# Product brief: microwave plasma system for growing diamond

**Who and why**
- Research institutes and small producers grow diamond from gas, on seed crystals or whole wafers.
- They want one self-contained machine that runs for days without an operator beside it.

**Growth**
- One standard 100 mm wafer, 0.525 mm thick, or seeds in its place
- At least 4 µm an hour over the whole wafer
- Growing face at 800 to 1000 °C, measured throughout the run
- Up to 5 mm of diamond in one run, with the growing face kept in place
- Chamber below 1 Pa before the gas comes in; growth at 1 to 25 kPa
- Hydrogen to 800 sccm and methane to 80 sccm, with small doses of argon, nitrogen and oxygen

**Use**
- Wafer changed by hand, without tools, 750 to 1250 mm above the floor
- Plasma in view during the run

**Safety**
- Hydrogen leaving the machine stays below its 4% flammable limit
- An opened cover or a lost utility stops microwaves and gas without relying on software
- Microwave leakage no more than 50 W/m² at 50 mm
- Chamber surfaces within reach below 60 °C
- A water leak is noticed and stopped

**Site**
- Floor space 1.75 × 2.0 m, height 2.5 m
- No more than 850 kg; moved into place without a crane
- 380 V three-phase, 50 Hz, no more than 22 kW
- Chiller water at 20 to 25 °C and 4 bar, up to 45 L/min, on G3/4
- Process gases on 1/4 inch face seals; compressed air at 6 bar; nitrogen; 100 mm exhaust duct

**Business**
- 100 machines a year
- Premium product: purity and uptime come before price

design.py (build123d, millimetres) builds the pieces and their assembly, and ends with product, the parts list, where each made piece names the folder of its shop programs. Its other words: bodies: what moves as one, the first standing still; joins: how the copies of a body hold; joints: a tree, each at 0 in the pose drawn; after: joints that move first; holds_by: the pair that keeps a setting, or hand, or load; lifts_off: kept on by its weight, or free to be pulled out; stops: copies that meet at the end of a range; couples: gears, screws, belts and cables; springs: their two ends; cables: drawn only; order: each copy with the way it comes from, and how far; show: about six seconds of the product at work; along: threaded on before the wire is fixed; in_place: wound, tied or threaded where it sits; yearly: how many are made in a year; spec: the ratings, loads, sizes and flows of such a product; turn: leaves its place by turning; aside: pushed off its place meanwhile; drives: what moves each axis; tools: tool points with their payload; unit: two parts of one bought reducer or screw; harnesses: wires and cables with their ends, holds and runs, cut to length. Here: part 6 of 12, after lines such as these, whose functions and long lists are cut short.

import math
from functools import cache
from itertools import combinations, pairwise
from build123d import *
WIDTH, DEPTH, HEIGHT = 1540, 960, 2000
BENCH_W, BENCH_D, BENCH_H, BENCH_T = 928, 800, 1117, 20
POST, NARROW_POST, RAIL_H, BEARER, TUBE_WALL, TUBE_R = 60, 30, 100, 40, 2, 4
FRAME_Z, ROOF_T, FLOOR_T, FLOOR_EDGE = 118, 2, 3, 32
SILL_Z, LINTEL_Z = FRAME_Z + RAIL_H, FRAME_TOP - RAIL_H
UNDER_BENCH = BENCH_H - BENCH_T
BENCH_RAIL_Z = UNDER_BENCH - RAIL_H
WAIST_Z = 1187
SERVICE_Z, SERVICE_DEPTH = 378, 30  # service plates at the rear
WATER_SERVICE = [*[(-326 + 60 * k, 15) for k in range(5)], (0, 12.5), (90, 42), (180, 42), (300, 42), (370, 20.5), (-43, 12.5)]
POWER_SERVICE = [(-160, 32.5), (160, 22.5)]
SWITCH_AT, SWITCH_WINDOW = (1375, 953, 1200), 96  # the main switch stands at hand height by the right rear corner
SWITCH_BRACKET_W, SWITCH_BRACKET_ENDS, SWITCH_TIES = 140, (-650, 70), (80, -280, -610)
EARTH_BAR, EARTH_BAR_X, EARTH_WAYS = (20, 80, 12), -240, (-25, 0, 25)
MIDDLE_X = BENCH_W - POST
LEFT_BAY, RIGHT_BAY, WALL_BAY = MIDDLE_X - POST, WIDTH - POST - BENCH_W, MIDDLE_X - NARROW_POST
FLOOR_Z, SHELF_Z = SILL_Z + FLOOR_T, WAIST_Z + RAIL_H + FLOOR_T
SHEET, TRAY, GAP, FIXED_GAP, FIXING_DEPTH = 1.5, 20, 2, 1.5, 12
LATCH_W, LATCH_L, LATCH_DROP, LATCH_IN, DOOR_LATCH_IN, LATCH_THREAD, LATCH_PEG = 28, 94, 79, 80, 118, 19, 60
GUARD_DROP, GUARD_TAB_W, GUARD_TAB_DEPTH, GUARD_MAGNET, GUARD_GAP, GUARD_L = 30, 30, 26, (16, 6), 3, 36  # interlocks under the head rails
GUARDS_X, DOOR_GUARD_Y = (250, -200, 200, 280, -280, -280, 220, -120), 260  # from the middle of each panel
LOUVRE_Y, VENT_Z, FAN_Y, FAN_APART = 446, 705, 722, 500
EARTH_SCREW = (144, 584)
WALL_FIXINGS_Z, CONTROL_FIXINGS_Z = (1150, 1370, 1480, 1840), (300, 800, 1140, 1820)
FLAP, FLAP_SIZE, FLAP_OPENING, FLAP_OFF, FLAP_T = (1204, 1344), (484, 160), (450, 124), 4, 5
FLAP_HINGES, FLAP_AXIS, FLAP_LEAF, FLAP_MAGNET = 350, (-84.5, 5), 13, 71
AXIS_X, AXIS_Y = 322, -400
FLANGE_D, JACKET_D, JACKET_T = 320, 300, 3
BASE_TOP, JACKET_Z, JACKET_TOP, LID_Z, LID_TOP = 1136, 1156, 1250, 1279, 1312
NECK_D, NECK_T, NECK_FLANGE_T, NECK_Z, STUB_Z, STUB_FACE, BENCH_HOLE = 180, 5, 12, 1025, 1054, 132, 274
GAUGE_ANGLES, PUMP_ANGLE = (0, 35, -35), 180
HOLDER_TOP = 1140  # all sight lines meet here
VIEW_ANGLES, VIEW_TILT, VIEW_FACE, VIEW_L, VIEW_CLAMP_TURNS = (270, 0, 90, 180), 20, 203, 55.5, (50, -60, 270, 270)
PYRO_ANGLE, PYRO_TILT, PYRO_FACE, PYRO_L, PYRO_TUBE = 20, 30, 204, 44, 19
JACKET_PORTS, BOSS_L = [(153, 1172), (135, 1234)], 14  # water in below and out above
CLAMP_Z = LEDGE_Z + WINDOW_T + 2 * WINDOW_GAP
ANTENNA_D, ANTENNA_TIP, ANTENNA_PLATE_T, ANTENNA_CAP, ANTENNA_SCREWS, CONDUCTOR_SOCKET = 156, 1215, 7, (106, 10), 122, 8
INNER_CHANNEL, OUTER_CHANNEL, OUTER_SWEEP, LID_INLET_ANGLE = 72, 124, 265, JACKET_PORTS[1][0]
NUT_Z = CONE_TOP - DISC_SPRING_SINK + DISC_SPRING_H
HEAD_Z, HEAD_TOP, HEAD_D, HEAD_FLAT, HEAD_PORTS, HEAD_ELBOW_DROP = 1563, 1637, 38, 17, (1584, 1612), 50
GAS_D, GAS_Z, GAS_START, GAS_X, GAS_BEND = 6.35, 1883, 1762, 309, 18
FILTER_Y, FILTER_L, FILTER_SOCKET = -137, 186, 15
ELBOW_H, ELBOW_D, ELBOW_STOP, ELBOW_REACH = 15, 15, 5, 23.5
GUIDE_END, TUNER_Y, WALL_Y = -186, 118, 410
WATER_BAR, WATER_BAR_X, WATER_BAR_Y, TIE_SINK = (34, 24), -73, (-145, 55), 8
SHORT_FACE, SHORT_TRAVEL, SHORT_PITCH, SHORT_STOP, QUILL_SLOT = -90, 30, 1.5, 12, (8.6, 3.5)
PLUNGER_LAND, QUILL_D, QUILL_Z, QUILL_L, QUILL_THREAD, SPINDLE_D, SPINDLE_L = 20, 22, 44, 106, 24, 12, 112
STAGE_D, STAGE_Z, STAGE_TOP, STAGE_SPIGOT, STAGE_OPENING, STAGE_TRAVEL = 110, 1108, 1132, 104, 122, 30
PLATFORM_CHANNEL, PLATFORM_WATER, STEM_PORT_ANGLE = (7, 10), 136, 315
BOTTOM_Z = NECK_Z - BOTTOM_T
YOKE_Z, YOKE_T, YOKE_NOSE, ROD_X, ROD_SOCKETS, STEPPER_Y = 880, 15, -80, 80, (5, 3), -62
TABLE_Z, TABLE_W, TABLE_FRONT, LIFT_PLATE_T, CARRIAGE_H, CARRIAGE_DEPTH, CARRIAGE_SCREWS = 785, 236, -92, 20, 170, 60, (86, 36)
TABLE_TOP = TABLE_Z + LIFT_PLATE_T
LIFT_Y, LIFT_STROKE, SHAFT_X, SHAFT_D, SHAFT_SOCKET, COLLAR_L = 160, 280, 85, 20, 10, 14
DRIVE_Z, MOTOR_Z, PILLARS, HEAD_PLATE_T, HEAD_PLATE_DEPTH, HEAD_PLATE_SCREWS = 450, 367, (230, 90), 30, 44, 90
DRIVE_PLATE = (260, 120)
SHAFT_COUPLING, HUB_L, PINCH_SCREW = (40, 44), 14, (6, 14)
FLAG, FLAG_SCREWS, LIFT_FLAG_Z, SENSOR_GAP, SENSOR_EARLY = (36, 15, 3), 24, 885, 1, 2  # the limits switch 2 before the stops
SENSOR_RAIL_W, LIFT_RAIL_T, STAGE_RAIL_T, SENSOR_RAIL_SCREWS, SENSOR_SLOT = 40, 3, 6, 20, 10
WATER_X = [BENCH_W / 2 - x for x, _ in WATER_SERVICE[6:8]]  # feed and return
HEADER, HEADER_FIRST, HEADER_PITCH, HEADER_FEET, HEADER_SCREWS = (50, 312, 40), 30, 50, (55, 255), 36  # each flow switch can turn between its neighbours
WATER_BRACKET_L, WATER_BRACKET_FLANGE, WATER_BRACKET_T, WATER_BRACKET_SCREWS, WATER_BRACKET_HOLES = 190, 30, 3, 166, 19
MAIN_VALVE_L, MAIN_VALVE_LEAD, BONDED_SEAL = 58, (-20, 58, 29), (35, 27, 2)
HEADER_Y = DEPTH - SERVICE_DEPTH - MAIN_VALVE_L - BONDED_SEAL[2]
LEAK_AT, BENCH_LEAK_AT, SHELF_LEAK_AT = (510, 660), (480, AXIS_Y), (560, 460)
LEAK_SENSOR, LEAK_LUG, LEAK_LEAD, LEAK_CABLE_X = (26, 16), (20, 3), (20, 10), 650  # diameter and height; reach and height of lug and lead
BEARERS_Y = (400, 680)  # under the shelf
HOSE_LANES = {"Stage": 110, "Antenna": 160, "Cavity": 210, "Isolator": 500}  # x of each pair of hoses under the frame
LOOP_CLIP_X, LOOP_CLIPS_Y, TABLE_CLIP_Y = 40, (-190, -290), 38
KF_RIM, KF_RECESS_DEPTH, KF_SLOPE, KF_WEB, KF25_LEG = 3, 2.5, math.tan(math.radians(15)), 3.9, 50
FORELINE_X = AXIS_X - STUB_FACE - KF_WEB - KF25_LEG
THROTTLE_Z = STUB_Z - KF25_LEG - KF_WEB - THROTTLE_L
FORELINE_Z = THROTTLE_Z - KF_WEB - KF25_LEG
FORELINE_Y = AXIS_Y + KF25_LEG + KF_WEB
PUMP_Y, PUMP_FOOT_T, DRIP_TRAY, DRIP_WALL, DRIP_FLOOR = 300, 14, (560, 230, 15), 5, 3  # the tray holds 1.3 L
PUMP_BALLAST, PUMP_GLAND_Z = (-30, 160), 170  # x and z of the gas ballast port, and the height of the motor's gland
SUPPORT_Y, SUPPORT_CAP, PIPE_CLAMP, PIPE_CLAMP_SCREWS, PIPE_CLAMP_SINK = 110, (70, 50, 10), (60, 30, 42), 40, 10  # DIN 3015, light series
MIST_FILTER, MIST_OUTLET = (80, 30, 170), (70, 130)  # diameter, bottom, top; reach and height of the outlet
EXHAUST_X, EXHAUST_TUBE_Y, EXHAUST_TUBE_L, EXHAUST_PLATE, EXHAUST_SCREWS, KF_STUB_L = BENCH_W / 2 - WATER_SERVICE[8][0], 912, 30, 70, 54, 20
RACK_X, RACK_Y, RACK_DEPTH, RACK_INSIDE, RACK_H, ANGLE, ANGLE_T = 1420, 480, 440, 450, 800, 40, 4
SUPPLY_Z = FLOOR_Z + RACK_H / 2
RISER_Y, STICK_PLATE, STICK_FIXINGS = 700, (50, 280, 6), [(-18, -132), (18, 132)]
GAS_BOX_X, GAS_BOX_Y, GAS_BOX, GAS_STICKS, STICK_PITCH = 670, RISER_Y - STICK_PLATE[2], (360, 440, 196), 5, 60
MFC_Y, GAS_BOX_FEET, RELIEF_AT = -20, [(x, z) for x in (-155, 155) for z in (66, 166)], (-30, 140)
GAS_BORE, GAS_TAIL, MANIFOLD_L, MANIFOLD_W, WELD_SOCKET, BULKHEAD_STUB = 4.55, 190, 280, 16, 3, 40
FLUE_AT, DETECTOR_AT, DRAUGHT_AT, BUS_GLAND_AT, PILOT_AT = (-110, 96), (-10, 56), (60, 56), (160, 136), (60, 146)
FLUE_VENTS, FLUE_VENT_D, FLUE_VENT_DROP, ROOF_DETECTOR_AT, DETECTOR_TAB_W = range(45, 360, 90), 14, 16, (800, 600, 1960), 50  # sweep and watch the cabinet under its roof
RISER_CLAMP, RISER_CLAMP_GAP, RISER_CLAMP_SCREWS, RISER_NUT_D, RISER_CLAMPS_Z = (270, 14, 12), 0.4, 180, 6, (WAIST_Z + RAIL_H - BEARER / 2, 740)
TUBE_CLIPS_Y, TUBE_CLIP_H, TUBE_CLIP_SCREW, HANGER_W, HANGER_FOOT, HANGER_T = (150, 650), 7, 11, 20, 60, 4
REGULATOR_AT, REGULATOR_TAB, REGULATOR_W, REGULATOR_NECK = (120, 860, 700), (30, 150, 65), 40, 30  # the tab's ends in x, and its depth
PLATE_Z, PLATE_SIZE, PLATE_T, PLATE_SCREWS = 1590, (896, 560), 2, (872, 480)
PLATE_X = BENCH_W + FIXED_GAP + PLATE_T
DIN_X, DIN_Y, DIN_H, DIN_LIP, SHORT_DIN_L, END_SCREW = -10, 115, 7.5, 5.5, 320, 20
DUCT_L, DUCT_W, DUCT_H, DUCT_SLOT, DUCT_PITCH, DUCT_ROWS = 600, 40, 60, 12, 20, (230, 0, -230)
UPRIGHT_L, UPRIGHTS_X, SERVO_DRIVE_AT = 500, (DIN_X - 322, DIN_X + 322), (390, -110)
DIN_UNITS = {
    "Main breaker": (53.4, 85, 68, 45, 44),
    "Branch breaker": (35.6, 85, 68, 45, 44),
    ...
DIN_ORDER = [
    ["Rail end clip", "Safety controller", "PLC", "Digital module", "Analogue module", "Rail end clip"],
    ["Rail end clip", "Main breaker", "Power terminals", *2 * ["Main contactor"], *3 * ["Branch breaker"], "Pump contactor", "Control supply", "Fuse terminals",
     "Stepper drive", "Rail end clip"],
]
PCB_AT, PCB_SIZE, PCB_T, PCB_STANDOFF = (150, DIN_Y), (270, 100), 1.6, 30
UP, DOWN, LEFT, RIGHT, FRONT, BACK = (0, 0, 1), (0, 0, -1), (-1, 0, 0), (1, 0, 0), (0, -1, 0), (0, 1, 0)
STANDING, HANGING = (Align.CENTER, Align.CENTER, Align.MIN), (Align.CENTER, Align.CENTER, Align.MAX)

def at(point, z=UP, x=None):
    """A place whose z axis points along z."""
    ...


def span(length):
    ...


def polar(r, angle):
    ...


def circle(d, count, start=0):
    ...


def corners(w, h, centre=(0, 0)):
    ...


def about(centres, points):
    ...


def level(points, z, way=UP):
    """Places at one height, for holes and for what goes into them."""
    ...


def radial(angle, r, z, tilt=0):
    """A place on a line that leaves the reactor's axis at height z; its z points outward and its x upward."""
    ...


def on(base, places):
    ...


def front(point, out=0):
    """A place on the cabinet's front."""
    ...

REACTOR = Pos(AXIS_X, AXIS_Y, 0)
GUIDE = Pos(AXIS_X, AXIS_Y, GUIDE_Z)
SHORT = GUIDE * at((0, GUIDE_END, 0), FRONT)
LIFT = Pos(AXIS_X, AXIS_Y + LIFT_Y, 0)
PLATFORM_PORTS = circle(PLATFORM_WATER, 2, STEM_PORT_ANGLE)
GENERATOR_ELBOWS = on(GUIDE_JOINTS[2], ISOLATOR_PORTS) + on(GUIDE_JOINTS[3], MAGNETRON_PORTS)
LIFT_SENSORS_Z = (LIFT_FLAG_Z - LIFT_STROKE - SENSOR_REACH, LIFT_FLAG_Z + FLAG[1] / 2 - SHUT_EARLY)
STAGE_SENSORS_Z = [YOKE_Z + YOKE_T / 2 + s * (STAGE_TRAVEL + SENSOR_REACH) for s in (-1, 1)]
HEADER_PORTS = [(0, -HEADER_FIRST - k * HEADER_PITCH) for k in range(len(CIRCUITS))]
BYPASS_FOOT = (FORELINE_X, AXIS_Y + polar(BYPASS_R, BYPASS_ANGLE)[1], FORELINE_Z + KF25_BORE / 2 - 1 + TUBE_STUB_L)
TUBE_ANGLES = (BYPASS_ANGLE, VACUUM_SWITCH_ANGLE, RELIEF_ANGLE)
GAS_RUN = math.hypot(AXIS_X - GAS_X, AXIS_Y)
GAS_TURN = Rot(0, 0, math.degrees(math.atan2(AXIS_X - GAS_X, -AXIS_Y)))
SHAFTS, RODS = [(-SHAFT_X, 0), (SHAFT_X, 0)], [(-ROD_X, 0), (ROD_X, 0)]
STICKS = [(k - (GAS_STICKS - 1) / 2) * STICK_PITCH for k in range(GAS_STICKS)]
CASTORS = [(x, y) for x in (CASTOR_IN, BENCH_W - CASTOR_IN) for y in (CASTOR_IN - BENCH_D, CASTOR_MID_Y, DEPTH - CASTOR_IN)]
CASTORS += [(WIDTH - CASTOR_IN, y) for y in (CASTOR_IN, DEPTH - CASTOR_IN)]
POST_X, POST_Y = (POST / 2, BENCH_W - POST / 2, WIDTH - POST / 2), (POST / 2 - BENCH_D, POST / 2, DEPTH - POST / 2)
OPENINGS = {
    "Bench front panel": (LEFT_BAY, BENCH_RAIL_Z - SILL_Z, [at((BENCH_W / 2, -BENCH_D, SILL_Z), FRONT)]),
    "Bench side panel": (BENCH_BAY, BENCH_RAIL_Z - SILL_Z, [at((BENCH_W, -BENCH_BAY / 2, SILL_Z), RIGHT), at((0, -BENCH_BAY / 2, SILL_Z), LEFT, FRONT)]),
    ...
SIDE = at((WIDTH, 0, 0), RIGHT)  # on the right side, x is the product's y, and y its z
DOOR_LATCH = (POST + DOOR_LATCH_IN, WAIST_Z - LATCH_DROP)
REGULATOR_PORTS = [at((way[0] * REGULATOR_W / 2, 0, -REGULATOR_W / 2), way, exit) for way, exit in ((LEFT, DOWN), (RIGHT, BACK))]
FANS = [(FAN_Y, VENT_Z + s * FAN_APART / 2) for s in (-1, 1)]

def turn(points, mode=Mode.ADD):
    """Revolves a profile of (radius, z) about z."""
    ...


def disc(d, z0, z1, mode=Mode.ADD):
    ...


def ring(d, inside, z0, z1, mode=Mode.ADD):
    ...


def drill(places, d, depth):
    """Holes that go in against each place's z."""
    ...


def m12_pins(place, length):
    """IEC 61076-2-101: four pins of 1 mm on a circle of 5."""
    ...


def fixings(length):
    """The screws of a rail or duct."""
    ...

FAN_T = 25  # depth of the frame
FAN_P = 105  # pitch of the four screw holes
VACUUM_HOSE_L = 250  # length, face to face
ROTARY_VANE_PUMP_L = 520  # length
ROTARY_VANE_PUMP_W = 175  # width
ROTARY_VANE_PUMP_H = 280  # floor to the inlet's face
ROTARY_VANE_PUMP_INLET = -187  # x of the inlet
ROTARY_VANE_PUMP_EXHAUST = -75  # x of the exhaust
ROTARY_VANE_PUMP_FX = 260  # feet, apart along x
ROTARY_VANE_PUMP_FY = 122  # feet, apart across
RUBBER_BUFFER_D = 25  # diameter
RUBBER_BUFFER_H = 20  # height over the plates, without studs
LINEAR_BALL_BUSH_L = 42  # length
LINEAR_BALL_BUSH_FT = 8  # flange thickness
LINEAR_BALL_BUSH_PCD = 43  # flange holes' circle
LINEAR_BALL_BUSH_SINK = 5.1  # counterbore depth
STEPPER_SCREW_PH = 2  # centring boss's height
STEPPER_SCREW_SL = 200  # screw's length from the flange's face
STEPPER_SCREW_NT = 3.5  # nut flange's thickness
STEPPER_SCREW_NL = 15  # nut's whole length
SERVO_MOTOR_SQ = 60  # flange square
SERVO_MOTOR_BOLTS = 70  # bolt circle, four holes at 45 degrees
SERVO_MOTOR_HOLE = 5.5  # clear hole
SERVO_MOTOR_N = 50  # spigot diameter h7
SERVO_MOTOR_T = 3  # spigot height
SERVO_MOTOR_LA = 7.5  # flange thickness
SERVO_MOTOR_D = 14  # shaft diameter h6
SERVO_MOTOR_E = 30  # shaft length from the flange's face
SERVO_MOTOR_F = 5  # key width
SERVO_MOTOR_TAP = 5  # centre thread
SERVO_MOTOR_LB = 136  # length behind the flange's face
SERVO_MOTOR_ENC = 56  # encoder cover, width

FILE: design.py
def make_servo_motor_housing():
    top = (Align.CENTER, Align.CENTER, Align.MAX)
    with BuildPart() as housing:
        Box(SERVO_MOTOR_SQ, SERVO_MOTOR_SQ, SERVO_MOTOR_LB - 0.3 * SERVO_MOTOR_ENC, align=top)
        chamfer(housing.edges().filter_by(Axis.Z), 0.06 * SERVO_MOTOR_SQ)
        with Locations((0, 0, -SERVO_MOTOR_LA)):
            with PolarLocations(SERVO_MOTOR_BOLTS / 2, 4, 45):
                Cylinder(SERVO_MOTOR_HOLE, SERVO_MOTOR_LB, align=top, mode=Mode.SUBTRACT)  # room for the screws
        with Locations((0, 0, 0.3 * SERVO_MOTOR_ENC - SERVO_MOTOR_LB)):
            Box(SERVO_MOTOR_ENC, SERVO_MOTOR_ENC, 0.3 * SERVO_MOTOR_ENC, align=top)  # encoder cover
        with Locations((0, 0, SERVO_MOTOR_T / 2)):
            Cylinder(SERVO_MOTOR_N / 2, SERVO_MOTOR_T)
        with PolarLocations(SERVO_MOTOR_BOLTS / 2, 4, 45):
            Cylinder(SERVO_MOTOR_HOLE / 2, 3 * SERVO_MOTOR_LA, mode=Mode.SUBTRACT)
        with Locations((0, SERVO_MOTOR_SQ / 2, -0.55 * SERVO_MOTOR_LB), (0, SERVO_MOTOR_SQ / 2, 0.45 * SERVO_MOTOR_ENC - SERVO_MOTOR_LB)):
            Box(0.3 * SERVO_MOTOR_SQ, 0.3 * SERVO_MOTOR_SQ, 0.2 * SERVO_MOTOR_ENC)  # plug bases
        with Locations((0, 0, SERVO_MOTOR_T)):
            Cylinder(SERVO_MOTOR_D / 2 + 0.1, SERVO_MOTOR_T + 0.8 * SERVO_MOTOR_LB, align=top, mode=Mode.SUBTRACT)
    return housing.part


def make_servo_motor_shaft():
    with BuildPart() as shaft:
        with Locations((0, 0, SERVO_MOTOR_E)):
            Cylinder(SERVO_MOTOR_D / 2, SERVO_MOTOR_E + 0.75 * SERVO_MOTOR_LB, align=HANGING)
        chamfer(shaft.edges().group_by(Axis.Z)[-1], SERVO_MOTOR_D * 0.04)
        with Locations((0, SERVO_MOTOR_D / 2 + 0.4 * SERVO_MOTOR_F, 0.58 * SERVO_MOTOR_E)):
            Box(SERVO_MOTOR_F, SERVO_MOTOR_D / 2, 0.6 * SERVO_MOTOR_E, align=(Align.CENTER, Align.MAX, Align.CENTER))  # key
        with Locations((0, 0, SERVO_MOTOR_E)):
            Cylinder(SERVO_MOTOR_TAP / 2, 4 * SERVO_MOTOR_TAP, mode=Mode.SUBTRACT)
    return shaft.part


SERVO_DRIVE_W = 40  # width
SERVO_DRIVE_H = 168  # height
SERVO_DRIVE_D = 170  # depth
SERVO_DRIVE_HY = 156.0  # holes apart upright
SERVO_DRIVE_HOLE = 5  # screw hole
SERVO_DRIVE_SINK = 51  # depth of the heat sink


def make_servo_drive():
    high = SERVO_DRIVE_H - 5 * SERVO_DRIVE_HOLE
    with BuildPart() as drive:
        Box(SERVO_DRIVE_W, SERVO_DRIVE_H, 3, align=STANDING)  # back plate
        Box(SERVO_DRIVE_W, SERVO_DRIVE_H - 5 * SERVO_DRIVE_HOLE, SERVO_DRIVE_SINK, align=STANDING)
        with Locations((0, 0, 5)):
            with GridLocations(SERVO_DRIVE_W / 8, 1, 7, 1):
                Box(SERVO_DRIVE_W / 14, SERVO_DRIVE_H, SERVO_DRIVE_SINK - 9, align=STANDING, mode=Mode.SUBTRACT)  # air ways between the fins
        with Locations(*[(0, y) for y in span(SERVO_DRIVE_HY)]):
            Cylinder(SERVO_DRIVE_HOLE / 2, 20, mode=Mode.SUBTRACT)
        with Locations((0, 0, SERVO_DRIVE_SINK)):
            Box(SERVO_DRIVE_W, high, SERVO_DRIVE_D - SERVO_DRIVE_SINK - 2, align=STANDING)
        fillet(drive.edges().filter_by(Axis.Y).group_by(Axis.Z)[-1], 4)
        with Locations((0, high / 2, (SERVO_DRIVE_SINK + SERVO_DRIVE_D) / 2), (0, -high / 2, (SERVO_DRIVE_SINK + SERVO_DRIVE_D) / 2)):
            with GridLocations(SERVO_DRIVE_W / 8, 1, 6, 1):
                Box(SERVO_DRIVE_W / 20, 4, (SERVO_DRIVE_D - SERVO_DRIVE_SINK) * 0.5, mode=Mode.SUBTRACT)  # vents
        with Locations((0, high * 0.4, SERVO_DRIVE_D - 2)):
            Box(SERVO_DRIVE_W * 0.8, high * 0.12, 2, align=STANDING)  # display and keys
        with Locations(*[(SERVO_DRIVE_W * 0.2, high * y, SERVO_DRIVE_D - 2) for y in (0.2, 0.05, -0.12, -0.32)]):
            Box(12, high * 0.11, 8, mode=Mode.SUBTRACT)  # sockets for bus, signals and encoder
        with Locations((-SERVO_DRIVE_W * 0.2, -high * 0.08, SERVO_DRIVE_D - 2)):
            Box(min(SERVO_DRIVE_W * 0.4, 30), high * 0.62, 10, mode=Mode.SUBTRACT)  # power and motor terminals
    return drive.part


MASS_FLOW_CONTROLLER_L = 124  # bead to bead
MASS_FLOW_CONTROLLER_BODY = 80  # block's length
MASS_FLOW_CONTROLLER_W = 28.5  # width
MASS_FLOW_CONTROLLER_AXIS = 12.7  # flow axis over the base
MASS_FLOW_CONTROLLER_H = 128  # overall height
MASS_FLOW_CONTROLLER_HX = 69  # two M4 in the base, apart along the flow
MASS_FLOW_CONTROLLER_HY = 18  # apart across it, diagonally


def face_seal_end(length):
    """Face seal 1/4 male: its bead's top on z = 0, the thread up to 13."""
    r, bead, inside = FACE_SEAL_GLAND_D / 2, FACE_SEAL_GLAND_BEAD / 2, FACE_SEAL_GLAND_BORE / 2
    with BuildPart() as end:
        turn([(inside, 0.7), (bead - 0.6, 0.7), (bead, 0), (bead + 0.6, 0.7), (r - 0.8, 0.7), (r, 1.5), (r, 13), (r - 1.2, 13), (r - 1.2, length), (inside, length)])
    return end.part


def make_flow_controller():
    with BuildPart() as controller:
        Box(MASS_FLOW_CONTROLLER_BODY, MASS_FLOW_CONTROLLER_W, 2 * MASS_FLOW_CONTROLLER_AXIS + 4, align=STANDING)
        for s in (-1, 1):
            add(face_seal_end(MASS_FLOW_CONTROLLER_L / 2 - MASS_FLOW_CONTROLLER_BODY / 2 + 1).moved(Location((s * MASS_FLOW_CONTROLLER_L / 2, 0, MASS_FLOW_CONTROLLER_AXIS), (0, -s * 90, 0))))
        with Locations((MASS_FLOW_CONTROLLER_HX / 2, MASS_FLOW_CONTROLLER_HY / 2, 0), (-MASS_FLOW_CONTROLLER_HX / 2, -MASS_FLOW_CONTROLLER_HY / 2, 0)):
            Cylinder(2, 10, mode=Mode.SUBTRACT)
        drill([at((MASS_FLOW_CONTROLLER_L / 2, 0, MASS_FLOW_CONTROLLER_AXIS), RIGHT)], FACE_SEAL_GLAND_BORE, MASS_FLOW_CONTROLLER_L)
        with Locations((0, 0, 2 * MASS_FLOW_CONTROLLER_AXIS + 4)):
            Box(MASS_FLOW_CONTROLLER_BODY - 2, MASS_FLOW_CONTROLLER_W - 1, MASS_FLOW_CONTROLLER_H - 2 * MASS_FLOW_CONTROLLER_AXIS - 10, align=STANDING)
        fillet(controller.edges().filter_by(Axis.Y).group_by(Axis.Z)[-1], 4)
        with Locations((0, 0, MASS_FLOW_CONTROLLER_H - 6)):
            Box(31, 12.5, 6, align=STANDING)  # plug
    return controller.part


DIAPHRAGM_VALVE_MALE = 28.5  # middle to the male end's bead

DIAPHRAGM_VALVE_FEMALE = 35.3  # middle to the female end's bead
DIAPHRAGM_VALVE_BODY = 28.5  # body's length and width
DIAPHRAGM_VALVE_AXIS = 12.7  # flow axis over the base
DIAPHRAGM_VALVE_TOP = 34  # actuator's or knob's diameter
DIAPHRAGM_VALVE_H = 72  # overall height
DIAPHRAGM_VALVE_HX = 25.4  # two M5 in the base, apart diagonally


def make_gas_valve():
    """Male toward -x; the female end, toward +x, has a captive nut that turns."""
    neck, bead = 2 * DIAPHRAGM_VALVE_AXIS + 10, at((DIAPHRAGM_VALVE_FEMALE, 0, DIAPHRAGM_VALVE_AXIS), LEFT)
    with BuildPart() as valve:
        disc(DIAPHRAGM_VALVE_TOP, neck + 6, DIAPHRAGM_VALVE_H)
        chamfer(valve.edges().group_by(Axis.Z)[-1], 2)
        disc(DIAPHRAGM_VALVE_BODY - 10, neck, neck + 6)
        disc(DIAPHRAGM_VALVE_BODY - 2, 0, neck)  # bonnet nut
        Box(DIAPHRAGM_VALVE_BODY, DIAPHRAGM_VALVE_BODY, 2 * DIAPHRAGM_VALVE_AXIS, align=STANDING)
        with Locations(at((-DIAPHRAGM_VALVE_MALE, 0, DIAPHRAGM_VALVE_AXIS), RIGHT)):
            add(face_seal_end(DIAPHRAGM_VALVE_MALE - DIAPHRAGM_VALVE_BODY / 2 + 1))
        add(bead * make_gas_gland())
        drill(level(circle(DIAPHRAGM_VALVE_HX, 2, 45), 0, DOWN) + [at((0, 0, DIAPHRAGM_VALVE_H))], 5, 7.5)
        drill([bead], FACE_SEAL_GLAND_BORE, DIAPHRAGM_VALVE_MALE + DIAPHRAGM_VALVE_FEMALE)
    return valve.part


FACE_SEAL_GLAND_D = 14.29  # thread's major diameter
FACE_SEAL_GLAND_BORE = 4.6  # bore
FACE_SEAL_GLAND_BEAD = 7.85  # circle of the sealing bead, 0.7 proud
FACE_SEAL_GLAND_HEAD = 12.2  # gland's head
FACE_SEAL_GLAND_L = 28  # gland's length
FACE_SEAL_GLAND_AF = 19.05  # nut, across flats
FACE_SEAL_GLAND_NUT = 20.6  # nut's length


def face_seal_gland():
    head, tube, bead, inside = FACE_SEAL_GLAND_HEAD / 2, GAS_D / 2, FACE_SEAL_GLAND_BEAD / 2, FACE_SEAL_GLAND_BORE / 2
    with BuildPart() as gland:
        turn([(inside, 0.7), (bead - 0.6, 0.7), (bead, 0), (bead + 0.6, 0.7), (head, 0.7), (head, 5), (tube + 1, 5), (tube + 1, 9), (tube, 10),
              (tube, FACE_SEAL_GLAND_L), (inside, FACE_SEAL_GLAND_L)])
    return gland.part


def face_seal_nut():
    with BuildPart() as nut:
        with BuildSketch(Plane.XY.offset(8.2)):
            RegularPolygon(FACE_SEAL_GLAND_AF / 2, 6, major_radius=False)
        extrude(amount=-FACE_SEAL_GLAND_NUT)
        with Locations((0, 0, 5.05)):
            Cylinder(FACE_SEAL_GLAND_D / 2, FACE_SEAL_GLAND_NUT, align=HANGING, mode=Mode.SUBTRACT)
            Cylinder(GAS_D / 2 + 1.2, 10, mode=Mode.SUBTRACT)
    return nut.part


def make_gas_gland():  # with its captive nut, which turns
    with BuildPart() as end:
        add([face_seal_gland(), face_seal_nut()])
        ring(FACE_SEAL_GLAND_HEAD, GAS_D, 5, 6)  # the nut's thrust washer
    return end.part


FACE_SEAL_GASKET_OD = 11.9  # outside
FACE_SEAL_GASKET_ID = 5.6  # bore
FACE_SEAL_GASKET_T = 0.7  # thickness, as drawn up


def make_face_seal_gasket_gasket():
    with BuildPart() as gasket:
        Cylinder(FACE_SEAL_GASKET_OD / 2, FACE_SEAL_GASKET_T, align=STANDING)
        Cylinder(FACE_SEAL_GASKET_ID / 2, 3 * FACE_SEAL_GASKET_T, mode=Mode.SUBTRACT)
    return gasket.part


INDUCTIVE_SENSOR_D = 12  # thread
INDUCTIVE_SENSOR_PITCH = 1  # pitch
INDUCTIVE_SENSOR_L = 60  # length in all
INDUCTIVE_SENSOR_LT = 42  # threaded length
INDUCTIVE_SENSOR_AF = 17  # nuts, across flats
INDUCTIVE_SENSOR_NUT = 4  # nut's thickness
INDUCTIVE_SENSOR_PLUG = 12  # plug's thread


def make_inductive_sensor_barrel():
    with BuildPart() as barrel:
        Cylinder(INDUCTIVE_SENSOR_D / 2 - 0.7 * INDUCTIVE_SENSOR_PITCH, INDUCTIVE_SENSOR_L - 9, align=HANGING)
        Cylinder(INDUCTIVE_SENSOR_D / 2, INDUCTIVE_SENSOR_LT, align=HANGING)
        with Locations((0, 0, -INDUCTIVE_SENSOR_L)):
            Cylinder(INDUCTIVE_SENSOR_PLUG / 2, 10, align=STANDING)
            Cylinder(INDUCTIVE_SENSOR_PLUG / 2 - 1.2, 6, align=STANDING, mode=Mode.SUBTRACT)  # the plug's mouth
        m12_pins(at((0, 0, 6 - INDUCTIVE_SENSOR_L), DOWN), 5)
    return barrel.part


WATER_VALVE_D = 13.157  # thread, major diameter
WATER_VALVE_BORE = 8  # bore
WATER_VALVE_L = 42  # length, end to end
WATER_VALVE_DEEP = 9  # depth of the female thread
WATER_VALVE_MALE = 9  # length of the male thread
WATER_VALVE_AF = 20  # both hexagons, across flats
WATER_VALVE_BALL = 11.2  # ball diameter
WATER_VALVE_STEM = 5  # stem diameter
WATER_VALVE_H = 27  # from the pipe's axis to the handle's top
WATER_VALVE_REACH = 24  # length of the T handle


def make_water_valve_body():
    with BuildPart() as body:
        with BuildSketch(Plane.YZ.offset(WATER_VALVE_MALE - WATER_VALVE_L / 2)):
            Circle(WATER_VALVE_AF / 2 - 0.5)
        extrude(amount=WATER_VALVE_L - WATER_VALVE_MALE - 1)
        with BuildSketch(Plane.YZ.offset(WATER_VALVE_L / 2)):
            RegularPolygon(WATER_VALVE_AF / 2, 6, major_radius=False)
        extrude(amount=-WATER_VALVE_DEEP - 2)
        with BuildSketch(Plane.YZ.offset(WATER_VALVE_MALE - WATER_VALVE_L / 2)):  # a second hexagon, to screw the male end in
            RegularPolygon(WATER_VALVE_AF / 2, 6, major_radius=False)
        extrude(amount=5)
        with BuildSketch(Plane.YZ.offset(-WATER_VALVE_L / 2)):
            Circle(WATER_VALVE_D / 2)
        extrude(amount=WATER_VALVE_MALE + 1)
        chamfer(body.edges().group_by(Axis.X)[0], 0.06 * WATER_VALVE_D)
        Cylinder(WATER_VALVE_STEM / 2 + 2.5, 0.62 * WATER_VALVE_H, align=STANDING)  # the stem's neck
        with Locations(Rotation(0, 90, 0)):
            Cylinder(WATER_VALVE_BORE / 2, WATER_VALVE_L, mode=Mode.SUBTRACT)
        with Locations(Location(((WATER_VALVE_L - WATER_VALVE_DEEP) / 2, 0, 0), (0, 90, 0))):
            Cylinder(WATER_VALVE_D / 2, WATER_VALVE_DEEP, mode=Mode.SUBTRACT)
        Sphere(WATER_VALVE_BALL / 2 + 0.15, mode=Mode.SUBTRACT)
        Cylinder(WATER_VALVE_STEM / 2 + 0.1, WATER_VALVE_H, align=STANDING, mode=Mode.SUBTRACT)
    return body.part


def make_water_valve_handle():
    low = 0.62 * WATER_VALVE_H + 0.3
    with BuildPart() as handle:
        Sphere(WATER_VALVE_BALL / 2)
        Cylinder(WATER_VALVE_STEM / 2, low + 1, align=STANDING)
        with Locations(Rotation(0, 90, 0)):
            Cylinder(WATER_VALVE_BORE / 2, WATER_VALVE_L, mode=Mode.SUBTRACT)
        with BuildSketch(Plane.XY.offset(low)):
            Circle(WATER_VALVE_STEM / 2 + 2.5)
            SlotOverall(WATER_VALVE_REACH, 5.5)
        extrude(amount=WATER_VALVE_H - low)
        fillet(handle.faces().sort_by(Axis.Z)[-1].edges(), 0.8)
        with Locations((0, 0, WATER_VALVE_H)):  # the screw that holds it on the stem
            Cylinder(2.2, 2.4, mode=Mode.SUBTRACT)
            with Locations((0, 0, -0.7)):
                Cylinder(2, 1.2)
                Box(2.6, 0.6, 1.4, mode=Mode.SUBTRACT)
    return handle.part


THERMOCOUPLE_D = 4.8  # sheath diameter
THERMOCOUPLE_L = 30  # sheath's tip from the shoulder
THERMOCOUPLE_TD = 10  # thread, major diameter
THERMOCOUPLE_TL = 10  # thread length
THERMOCOUPLE_AF = 12  # hexagon
THERMOCOUPLE_UP = 45  # height above the shoulder


def make_thermocouple_probe():
    with BuildPart() as probe:
        Cylinder(THERMOCOUPLE_D / 2, THERMOCOUPLE_L, align=HANGING)
        Cylinder(THERMOCOUPLE_TD / 2, THERMOCOUPLE_TL, align=HANGING)
        with BuildSketch():
            RegularPolygon(THERMOCOUPLE_AF / 2, 6, major_radius=False)
        extrude(amount=0.4 * THERMOCOUPLE_AF)
        Cylinder(THERMOCOUPLE_AF * 0.22, THERMOCOUPLE_UP, align=STANDING)  # neck, or the cable's spring
    return probe.part


# Sizes that follow from the bought units

CONDUCTOR_Z = CLAMP_Z - CONDUCTOR_SOCKET
SHAFT_Z = DRIVE_Z + LIFT_PLATE_T - SHAFT_SOCKET
BUSH_SCREWS, BUSH_SEAT = circle(LINEAR_BALL_BUSH_PCD, 4, 45), LINEAR_BALL_BUSH_FT - LINEAR_BALL_BUSH_SINK
HOSE_RUN = (WATER_BAR_X, WATER_BAR_Y[0] - ELBOW_H + INNER_CHANNEL)
HOSE_START = REACTOR * at((0, -INNER_CHANNEL, LID_TOP), UP, (*HOSE_RUN, 0))
PUMP_X, PUMP_Z = FORELINE_X - ROTARY_VANE_PUMP_INLET, FLOOR_Z + RUBBER_BUFFER_H
DRIP_WELL = RUBBER_BUFFER_D + 4
PUMP_FEET = corners(ROTARY_VANE_PUMP_FX, ROTARY_VANE_PUMP_FY, (PUMP_X, PUMP_Y))
BALLAST_PORT = at((PUMP_BALLAST[0], 0.3 * ROTARY_VANE_PUMP_W, PUMP_BALLAST[1]), BACK)
PUMP_GLAND = at((0.31 * ROTARY_VANE_PUMP_L, 0, PUMP_GLAND_Z), RIGHT)
HOSE_Z = PUMP_Z + ROTARY_VANE_PUMP_H + KF_WEB
HOSE_TOP = HOSE_Z + VACUUM_HOSE_L
STICK_AXIS, FACE_SEAL = MASS_FLOW_CONTROLLER_AXIS, FACE_SEAL_GASKET_T + FACE_SEAL_GLAND_L
STICK_Y, BULKHEAD_Z = RISER_Y + SHEET + STICK_AXIS, (SILL_Z + SERVICE_Z) / 2
GAS_INLETS = [(GAS_BOX_X - x, STICK_Y) for x in STICKS]
WATER_BRACKETS = [(sum(WATER_X) / 2, HEADER_Y - y - WATER_BRACKET_HOLES) for y in HEADER_FEET]
WATER_BRACKET_FEET = about(WATER_BRACKETS, [(x, -WATER_BRACKET_HOLES) for x in span(WATER_BRACKET_SCREWS)])
GAS_VALVE_Y = MASS_FLOW_CONTROLLER_L / 2 + FACE_SEAL_GASKET_T + DIAPHRAGM_VALVE_FEMALE  # either way from the controller
STICK_END, STICK_MIDDLES = GAS_VALVE_Y + DIAPHRAGM_VALVE_MALE, [(x, MFC_Y) for x in STICKS]
MANIFOLD_Y = MFC_Y + STICK_END + FACE_SEAL - WELD_SOCKET + MANIFOLD_W / 2
TAIL_Z = SHELF_Z + GAS_BOX[1] / 2 + MFC_Y - STICK_END - FACE_SEAL - GAS_TAIL
MFC_SCREWS = [(-s * MASS_FLOW_CONTROLLER_HY / 2, s * MASS_FLOW_CONTROLLER_HX / 2) for s in (-1, 1)]
GAS_VALVE_SCREWS = about([(0, -GAS_VALVE_Y), (0, GAS_VALVE_Y)], circle(DIAPHRAGM_VALVE_HX, 2, 135))
DIN_RAILS = [(DIN_X - (DUCT_L - SHORT_DIN_L) / 2, DIN_Y), (DIN_X, -DIN_Y)]
RAIL_SCREWS = about(DIN_RAILS[:1], fixings(SHORT_DIN_L)) + about(DIN_RAILS[1:], fixings(DUCT_L))
DUCT_SCREWS = about([(DIN_X, y) for y in DUCT_ROWS], fixings(DUCT_L)) + [(x, y) for x in UPRIGHTS_X for y in span(UPRIGHT_L - 2 * END_SCREW)]
SERVO_DRIVE_SCREWS = about([SERVO_DRIVE_AT], [(0, y) for y in span(SERVO_DRIVE_HY)])
STAGE_NUT_SEAT = (STEPPER_SCREW_SL + STEPPER_SCREW_PH + STEPPER_SCREW_NL) / 2 - 1.5 - STEPPER_SCREW_NT

# Where each copy lies

ALONG_Y, OVER, HALF_TURN = Rot(0, 0, 90), Rot(0, 180, 0), Rot(0, 0, 180)
PANELS = [(f"{name}-{k}", w, h, sill) for name, (w, h, sills) in OPENINGS.items() for k, sill in enumerate(sills, 1)]
LATCHES = [sill * Pos(x, h - LATCH_DROP) for _, w, h, sill in PANELS for x in span(w - 2 * LATCH_IN)] + [SIDE * Pos(*DOOR_LATCH)]
# Each panel with the rail that it is earthed to; the upper wall panel's is above it
EARTHED = [(copy, rail, sill) for (copy, _, _, sill), rail in zip(PANELS, (
    "Bench rail-1", "Bench side rail-2", "Bench side rail-1", "Side rail-6", "Side rail-4", "Side rail-1", "Bench rail-4", "Short rail-2"))]
EARTHED[-1] = (*EARTHED[-1][:2], EARTHED[-1][2] * Pos(SWITCH_BRACKET_W + 20, 0))  # beside the main switch's bracket
EARTHED += [("Control panel-1", "Short rail-1", front((FLAP[0], SILL_Z))), ("Lower wall panel-1", "Wall rail-2", front((BENCH_W - 160, UNDER_BENCH))),
            ("Upper wall panel-1", "Top rail-1", front((BENCH_W / 2, LINTEL_Z)) * HALF_TURN)]
CASTOR_PLACES = [Pos(x, y) * Rot(0, 0, -32) for x, y in CASTORS]
PANEL_NUTS = [at((x, FIXING_DEPTH, z), way) for z in WALL_FIXINGS_Z for x, way in ((NARROW_POST, RIGHT), (MIDDLE_X, LEFT))]
PANEL_NUTS += [at((x, FIXING_DEPTH, z), way) for z in CONTROL_FIXINGS_Z for x, way in ((BENCH_W, RIGHT), (WIDTH - POST, LEFT))]
FLAP_HINGE_PLACES = [front(FLAP) * Pos(x, *FLAP_AXIS) for x in span(FLAP_HINGES)]
FAN_HOLES = about(FANS, corners(FAN_P, FAN_P))
FAN_PLACES = [SIDE * Pos(x, y, -SHEET - FAN_T) for x, y in FANS]
VIEWS = [REACTOR * radial(a, VIEW_FACE, HOLDER_TOP, VIEW_TILT) for a in VIEW_ANGLES]
SIGHT = REACTOR * radial(PYRO_ANGLE, PYRO_FACE, HOLDER_TOP, PYRO_TILT)
GAUGE_STUBS = [REACTOR * radial(a, STUB_FACE, STUB_Z) for a in GAUGE_ANGLES]
PUMP_STUB = REACTOR * radial(PUMP_ANGLE, STUB_FACE, STUB_Z)
TUBE_STUBS = [REACTOR * radial(a, STUB_FACE, STUB_Z) for a in TUBE_ANGLES] + [at(BYPASS_FOOT)]
FORELINE_ENDS = [at((FORELINE_X, FORELINE_Y, FORELINE_Z), FRONT, DOWN), at((FORELINE_X, PUMP_Y, HOSE_TOP + KF_WEB), DOWN, BACK)]
KF_MIDDLE, KF_MATE = Pos(0, 0, KF_WEB / 2), Pos(0, 0, KF_WEB)
MIST = Pos(PUMP_X + ROTARY_VANE_PUMP_EXHAUST, PUMP_Y, HOSE_Z)
EXHAUST_WALL = at((EXHAUST_X, DEPTH - SERVICE_DEPTH + FLOOR_T, BULKHEAD_Z), BACK)
EXHAUST_FACES = [at((EXHAUST_X, EXHAUST_TUBE_Y + y, BULKHEAD_Z), way, UP) for y, way in ((-KF_STUB_L, FRONT), (EXHAUST_TUBE_L + KF_STUB_L, BACK))]
EXHAUST_ENDS = [MIST * at((0, MIST_OUTLET[0] + KF_WEB, MIST_OUTLET[1]), FRONT, UP), EXHAUST_FACES[0] * at((0, 0, VACUUM_HOSE_L + 2 * KF_WEB), DOWN)]
KF25_JOINTS = [face * KF_MIDDLE for face in [
    *[view * Rot(0, 0, a) for view, a in zip(VIEWS, VIEW_CLAMP_TURNS)], PUMP_STUB * HALF_TURN, at((FORELINE_X, AXIS_Y, STUB_Z - KF25_LEG), DOWN, BACK),
    at((FORELINE_X, AXIS_Y, THROTTLE_Z), DOWN, BACK), *FORELINE_ENDS, at((FORELINE_X, PUMP_Y, HOSE_Z), DOWN, LEFT),
    MIST * at((0, 0, 0), DOWN), *EXHAUST_ENDS, EXHAUST_FACES[0]]]
KF16_JOINTS = [stub * HALF_TURN * KF_MIDDLE for stub in GAUGE_STUBS]
VENT_VALVE = GAUGE_STUBS[2] * KF_MATE * Rot(0, 0, -90)
WATER_BOSSES = [REACTOR * radial(a, JACKET_D / 2 - JACKET_T, z) for a, z in JACKET_PORTS]
WATER_ELBOWS = [
    *[REACTOR * at((*port, BOTTOM_Z), DOWN, way) for port, way in zip(PLATFORM_PORTS, ((*polar(1, STEM_PORT_ANGLE), 0), LEFT))],
    *[boss * Pos(0, 0, BOSS_L) * Rot(0, 0, a) for boss, a in zip(WATER_BOSSES, (180, 0))],
    HOSE_START, REACTOR * Pos(0, INNER_CHANNEL, LID_TOP), REACTOR * Rot(0, 0, LID_INLET_ANGLE) * Pos(OUTER_CHANNEL, 0, LID_TOP),
    GUIDE * at((WATER_BAR_X, WATER_BAR_Y[0], 0), FRONT, DOWN), GUIDE * at((WATER_BAR_X, WATER_BAR_Y[1], 0), BACK, DOWN),
    *[REACTOR * at((0, HEAD_FLAT, z), BACK, LEFT) * Rot(0, 0, -HEAD_ELBOW_DROP) for z in HEAD_PORTS], *GENERATOR_ELBOWS,
    Pos(*REGULATOR_AT) * REGULATOR_PORTS[0]]  # the last one takes the air feed
FEED_ELBOW = f"Water elbow-{len(WATER_ELBOWS)}"
ANTENNA_NUT = REACTOR * Pos(0, 0, NUT_Z) * Rot(0, 0, -50)
SLIDER = SHORT * Pos(0, 0, GUIDE_END - SHORT_FACE + 3 * PLUNGER_LAND)
GAS_LINE = REACTOR * GAS_TURN * at((0, GAS_RUN + FILTER_Y, GAS_Z), BACK)
BUSHES = on(REACTOR, level(RODS, YOKE_Z)) + on(LIFT, level(SHAFTS, TABLE_Z) + level(SHAFTS, TABLE_TOP + CARRIAGE_H, DOWN))
STEPPER = REACTOR * Pos(0, STEPPER_Y, TABLE_Z)
STOP_COLLARS = [REACTOR * Pos(ROD_X, 0, YOKE_Z - LINEAR_BALL_BUSH_FT + z) for z in (LINEAR_BALL_BUSH_L + STAGE_TRAVEL, -STAGE_TRAVEL - COLLAR_L)]
STOP_COLLARS += on(LIFT, level(SHAFTS, TABLE_Z - LINEAR_BALL_BUSH_FT - LIFT_STROKE - COLLAR_L))
MOTOR_HUB = LIFT * Pos(0, 0, MOTOR_Z + SERVO_MOTOR_E - HUB_L)
SUPPLY = at((RACK_X, RACK_Y, SUPPLY_Z), RIGHT)
STEM = REACTOR * Rot(0, 0, STEM_PORT_ANGLE - 90)
HEADERS = [Pos(x, HEADER_Y, BULKHEAD_Z) for x in WATER_X]
MAIN_VALVES = [header * at((0, BONDED_SEAL[2], 0), BACK, LEFT) for header in HEADERS]
NIPPLES = [valve * Pos(0, 0, MAIN_VALVE_L + BONDED_SEAL[2]) for valve in MAIN_VALVES]
FEEDS, RETURNS = (on(header, level(HEADER_PORTS, HEADER[2] / 2)) for header in HEADERS)
WATER_VALVES = [port * at((0, 0, WATER_VALVE_L / 2 - WATER_VALVE_MALE), RIGHT, UP) for port in FEEDS]
# Clips along each circuit, from the manifolds onward
HOSE_CLIPS = {name: [at((x, y, WAIST_Z + RAIL_H - BEARER), DOWN) for y in BEARERS_Y[::-1]] for name, x in HOSE_LANES.items()}
for lane in ("Stage", "Antenna", "Cavity"):
    HOSE_CLIPS[lane].append(at((HOSE_LANES[lane], POST_Y[1], BENCH_RAIL_Z), DOWN))
HOSE_CLIPS["Stage"] += [at((LOOP_CLIP_X, y, BENCH_RAIL_Z), DOWN) for y in LOOP_CLIPS_Y]
TABLE_CLIP = REACTOR * at((-TABLE_W / 2, TABLE_CLIP_Y, TABLE_Z + LIFT_PLATE_T / 2), LEFT, FRONT)
# Limit sensors: the loading lift's stand behind it, the stage's before it
FLAGS = [LIFT * at((0, CARRIAGE_DEPTH / 2, LIFT_FLAG_Z), BACK, LEFT), REACTOR * at((0, YOKE_NOSE, YOKE_Z + YOKE_T / 2), FRONT)]
SENSOR_RAILS = [LIFT * at((0, DRIVE_PLATE[1] / 2, DRIVE_Z + LIFT_PLATE_T / 2), BACK, LEFT), REACTOR * at((0, TABLE_FRONT, TABLE_Z + LIFT_PLATE_T / 2), FRONT)]
RAIL_THICKNESSES = (LIFT_RAIL_T, STAGE_RAIL_T)
SENSOR_FACES, SENSOR_SEATS = ([base * Pos(0, z - base.position.Z) for base, heights in zip(bases, (LIFT_SENSORS_Z, STAGE_SENSORS_Z)) for z in heights]
                              for bases in (FLAGS, SENSOR_RAILS))
GAS_PANEL = at((GAS_BOX_X, RISER_Y + SHEET, SHELF_Z + GAS_BOX[1] / 2), BACK, LEFT)
GAS_BACK, STICK_PLACES = GAS_PANEL * Pos(0, 0, -STICK_PLATE[2] - SHEET), on(GAS_PANEL, [Pos(*middle) for middle in STICK_MIDDLES])
GAS_BEADS = [stick * at((0, way[1] * y, STICK_AXIS), way) for y in (STICK_END, MASS_FLOW_CONTROLLER_L / 2) for way in (FRONT, BACK) for stick in STICK_PLACES]
MANIFOLD = GAS_PANEL * Pos(0, MANIFOLD_Y, STICK_AXIS)
MANIFOLD_OUTLET = MANIFOLD * at((MANIFOLD_L / 2 - WELD_SOCKET, 0, 0), RIGHT)
BULKHEADS = [at((x, DEPTH - SERVICE_DEPTH, BULKHEAD_Z), BACK) for x, _ in GAS_INLETS]
GAS_TOP = Pos(GAS_BOX_X, GAS_BOX_Y, SHELF_Z + GAS_BOX[1])
GAS_MOUTH = GAS_BACK * Pos(0, 0, GAS_BOX[2])
RELIEF_BULKHEAD, ROOF_DETECTOR = Pos(GAS_BOX_X, GAS_BOX_Y, SHELF_Z) * Pos(*RELIEF_AT), at(ROOF_DETECTOR_AT, BACK, LEFT)
PILOT = GAS_TOP * Pos(*PILOT_AT)
RISER_CLAMPS = [Pos(GAS_BOX_X, STICK_Y, z) for z in RISER_CLAMPS_Z]
TUBE_CLIPS = [GAS_LINE * at((-TUBE_CLIP_H, 0, y - FILTER_Y), RIGHT, UP) for y in TUBE_CLIPS_Y]
ISOLATION_VALVE = at((FORELINE_X, FORELINE_Y - KF_WEB, FORELINE_Z), FRONT, UP)
SUPPORT = Pos(FORELINE_X, SUPPORT_Y, FORELINE_Z)
WATER_WALL, POWER_WALL = (at((x, DEPTH - SERVICE_DEPTH, BULKHEAD_Z), BACK, LEFT) for x in (BENCH_W / 2, BENCH_W + RIGHT_BAY / 2))
AIR_INLET, PURGE_INLET, VENT_GAS_INLET = (WATER_WALL * Pos(WATER_SERVICE[k][0], 0) for k in (9, 5, 10))  # air, and nitrogen for the pump and for the cavity
MAINS_GLAND, NETWORK = (POWER_WALL * Pos(x, 0, FLOOR_T) for x, _ in POWER_SERVICE)
MAIN_SWITCH = at(SWITCH_AT, BACK, LEFT)
SWITCH_MOUNTS = [[("Switch bracket", MAIN_SWITCH * at((x, y, -FLOOR_T), DOWN, FRONT)) for y in SWITCH_TIES[1:]] for x in span(SWITCH_TIES[0])]
EARTH = POWER_WALL * Pos(EARTH_BAR_X, 0) * OVER
GUARDS = [sill * Pos(x, h - GUARD_DROP) for (_, _, h, sill), x in zip(PANELS, GUARDS_X)] + [SIDE * Pos(DOOR_GUARD_Y, WAIST_Z - GUARD_DROP)]
BOARD = at((PLATE_X, DEPTH / 2, PLATE_Z), RIGHT)
PCB = BOARD * Pos(*PCB_AT, PCB_STANDOFF)
UPRIGHTS = [BOARD * Pos(x, 0) * Rot(0, 0, angle) for x, angle in zip(UPRIGHTS_X, (-90, 90))]  # mains at the front, signals at the rear

# Ducts on the frame, with what each is stuck to; their x points toward the electrical plate
FRAME_DUCTS = {
    "trunk": ("Side rail-5", at((POST_X[1], 450, WAIST_Z), DOWN, BACK)),
    "floor": ("Cabinet floor", at((560, 440, FLOOR_Z))),
    **{name: (f"Rack post-{k}", at((RACK_X - RACK_DEPTH + ANGLE, RACK_Y + s * (RACK_INSIDE + ANGLE + 2) / 2, 680), RIGHT, UP))
       for name, k, s in (("mains", 3, -1), ("signals", 4, 1))},
}
# Tie mounts along each harness, toward the electrical plate, with what each is stuck to
TIE_WAYS = {
    "lift": [("Bench floor", at((AXIS_X + 150, -90, FLOOR_Z))), ("Bench floor", at((780, -90, FLOOR_Z))),
             *[("Cabinet floor", at((POST_X[1] - 14, y, FLOOR_Z), UP, BACK)) for y in (300, 525, 750)],
             *[("Rear middle post", at((POST_X[1] - 14, DEPTH - POST, z), FRONT, UP)) for z in (380, 700, 1020)]],
    "stage": [("Lift table", at((AXIS_X + 100, AXIS_Y - 78, TABLE_Z), DOWN)), ("Bench rail-3", at((640, -POST / 2, BENCH_RAIL_Z), DOWN, BACK))],
    "door": [*[("Side door", at((WIDTH - SHEET, FAN_Y + 95, z), LEFT, DOWN)) for z in (780, 560, 330)],
             ("Rear post-2", at((WIDTH - 45, DEPTH - POST, 350), FRONT, UP)),
             *[("Short rail-2", at((x, DEPTH - POST, SERVICE_Z + RAIL_H / 2), FRONT, LEFT)) for x in (1380, 1050)],
             *[("Rear middle post", at((POST_X[1] + 14, DEPTH - POST, z), FRONT, UP)) for z in (560, 960)],
             *[("Side door", at((WIDTH - SHEET, y, EARTH_SCREW[1]), LEFT)) for y in (290, 600)], ("Side rail-5", at((BENCH_W, 840, WAIST_Z + 15), RIGHT, UP))],
    "power": [*[("Cabinet floor", at((1110, y, FLOOR_Z), UP, FRONT)) for y in (700, 400)], ("Side rail-5", at((BENCH_W, 154, WAIST_Z + 30), RIGHT, UP)),
              ("Cabinet floor", at((1280, 780, FLOOR_Z), UP, LEFT)), *SWITCH_MOUNTS[1]],
    "mains": SWITCH_MOUNTS[0],
    "generator": [("Rack post-3", at((992, 251, 900), FRONT, UP)), ("Side rail-5", at((BENCH_W, 120, WAIST_Z + 15), RIGHT, UP))],
    "pump": [*[("Rack post-3", at((1016, 226, z), LEFT, UP)) for z in (520, 900)], ("Side rail-5", at((BENCH_W, 190, WAIST_Z + 15), RIGHT, UP))],
    "bench": [*[("Bench top", at((x, y, UNDER_BENCH), DOWN)) for x, y in ((250, -650), (550, -650), (420, -80), (640, -80))],
              *[("Bench top", at((760, y, UNDER_BENCH), DOWN, BACK)) for y in (-500, -300)], ("Bench rail-3", at((760, -POST / 2, BENCH_RAIL_Z), DOWN, BACK))],
    "detector": [("Shelf", at((*point, SHELF_Z))) for point in ((540, 180), (700, 180), (730, SHELF_LEAK_AT[1]))],
    "lintel": [*[("Rear post-1", at((POST, DEPTH - 45, z), RIGHT, UP)) for z in (900, 1240, 1500, 1760)],
               *[("Rear rail-2", at((x, DEPTH - POST, 1930), FRONT, RIGHT if x < BENCH_W else LEFT)) for x in (200, 480, 800, 1400, 1120)]],
    "controls": [("Control panel", at((x, SHEET, z), BACK, way)) for x, z, way in ((1455, 1260, UP), (1390, 1600, UP), (1320, 1800, LEFT), (1060, 1800, LEFT))],
    "usb": [("Control panel", at((960, SHEET, 1260), BACK, UP))],
    "isolation": [("Bearer-4", at((600, 400, WAIST_Z + RAIL_H - BEARER), DOWN, FRONT)), ("Wall rail-2", at((270, POST / 2, BENCH_RAIL_Z), DOWN, FRONT))],
    "purge": [("Cabinet floor", at((BENCH_W / 2, 720, FLOOR_Z), UP, FRONT))],
    "leak": [("Bench floor" if y < 0 else "Cabinet floor", at((LEAK_CABLE_X, y, FLOOR_Z), UP, BACK)) for y in (-270, 110)],
    "vent": [("Wall rail-2", at((570, POST / 2, BENCH_RAIL_Z), DOWN, BACK)),
             *[(f"Bearer-{k}", at((640, y, WAIST_Z + RAIL_H - BEARER), DOWN, BACK)) for k, y in enumerate(BEARERS_Y, 4)]],
}
TIE_MOUNTS = [mount for way in TIE_WAYS.values() for mount in way]


def along_rail(names):
    """The middles of units that stand side by side, from the front end of their rail."""
    widths = [DIN_UNITS[name][0] for name in names]
    return [sum(widths[:k]) + (w + 1 - DUCT_L) / 2 for k, w in enumerate(widths)]


ON_RAILS = [(name, BOARD * Pos(DIN_X + x, y, DIN_H - DIN_LIP)) for names, (_, y) in zip(DIN_ORDER, DIN_RAILS) for name, x in zip(names, along_rail(names))]

SHARED_PLACES = {
    # Frame
    "Left post": [Pos(NARROW_POST / 2, POST_Y[1], FRAME_Z)],
    "Middle post": [Pos(POST_X[1], POST_Y[1], FRAME_Z)],
    "Right post": [Pos(POST_X[2], POST_Y[1], FRAME_Z)],
    "Rear post": [Pos(x, POST_Y[2], FRAME_Z) for x in POST_X[::2]],
    "Rear middle post": [Pos(POST_X[1], POST_Y[2], SILL_Z)],
    "Bench post": [Pos(x, POST_Y[0], FRAME_Z) for x in POST_X[:2]],
    "Top rail": [Pos(NARROW_POST, POST_Y[1], LINTEL_Z)],
    "Rear rail": [Pos(POST, POST_Y[2], z) for z in (FRAME_Z, LINTEL_Z)],
    "Side rail": [Pos(x, POST, z) * ALONG_Y for z, xs in ((FRAME_Z, POST_X), (WAIST_Z, POST_X), (LINTEL_Z, POST_X[::2])) for x in xs],
    "Wall rail": [Pos(NARROW_POST, POST_Y[1], z) for z in (FRAME_Z, BENCH_RAIL_Z)],
    "Short rail": [Pos(BENCH_W, POST_Y[1], FRAME_Z), Pos(BENCH_W, POST_Y[2], SERVICE_Z)],
    "Bench rail": [Pos(POST, POST_Y[0], FRAME_Z), Pos(POST, POST_Y[0], BENCH_RAIL_Z), Pos(POST, -POST / 2, BENCH_RAIL_Z), Pos(POST, POST_Y[2], SERVICE_Z)],
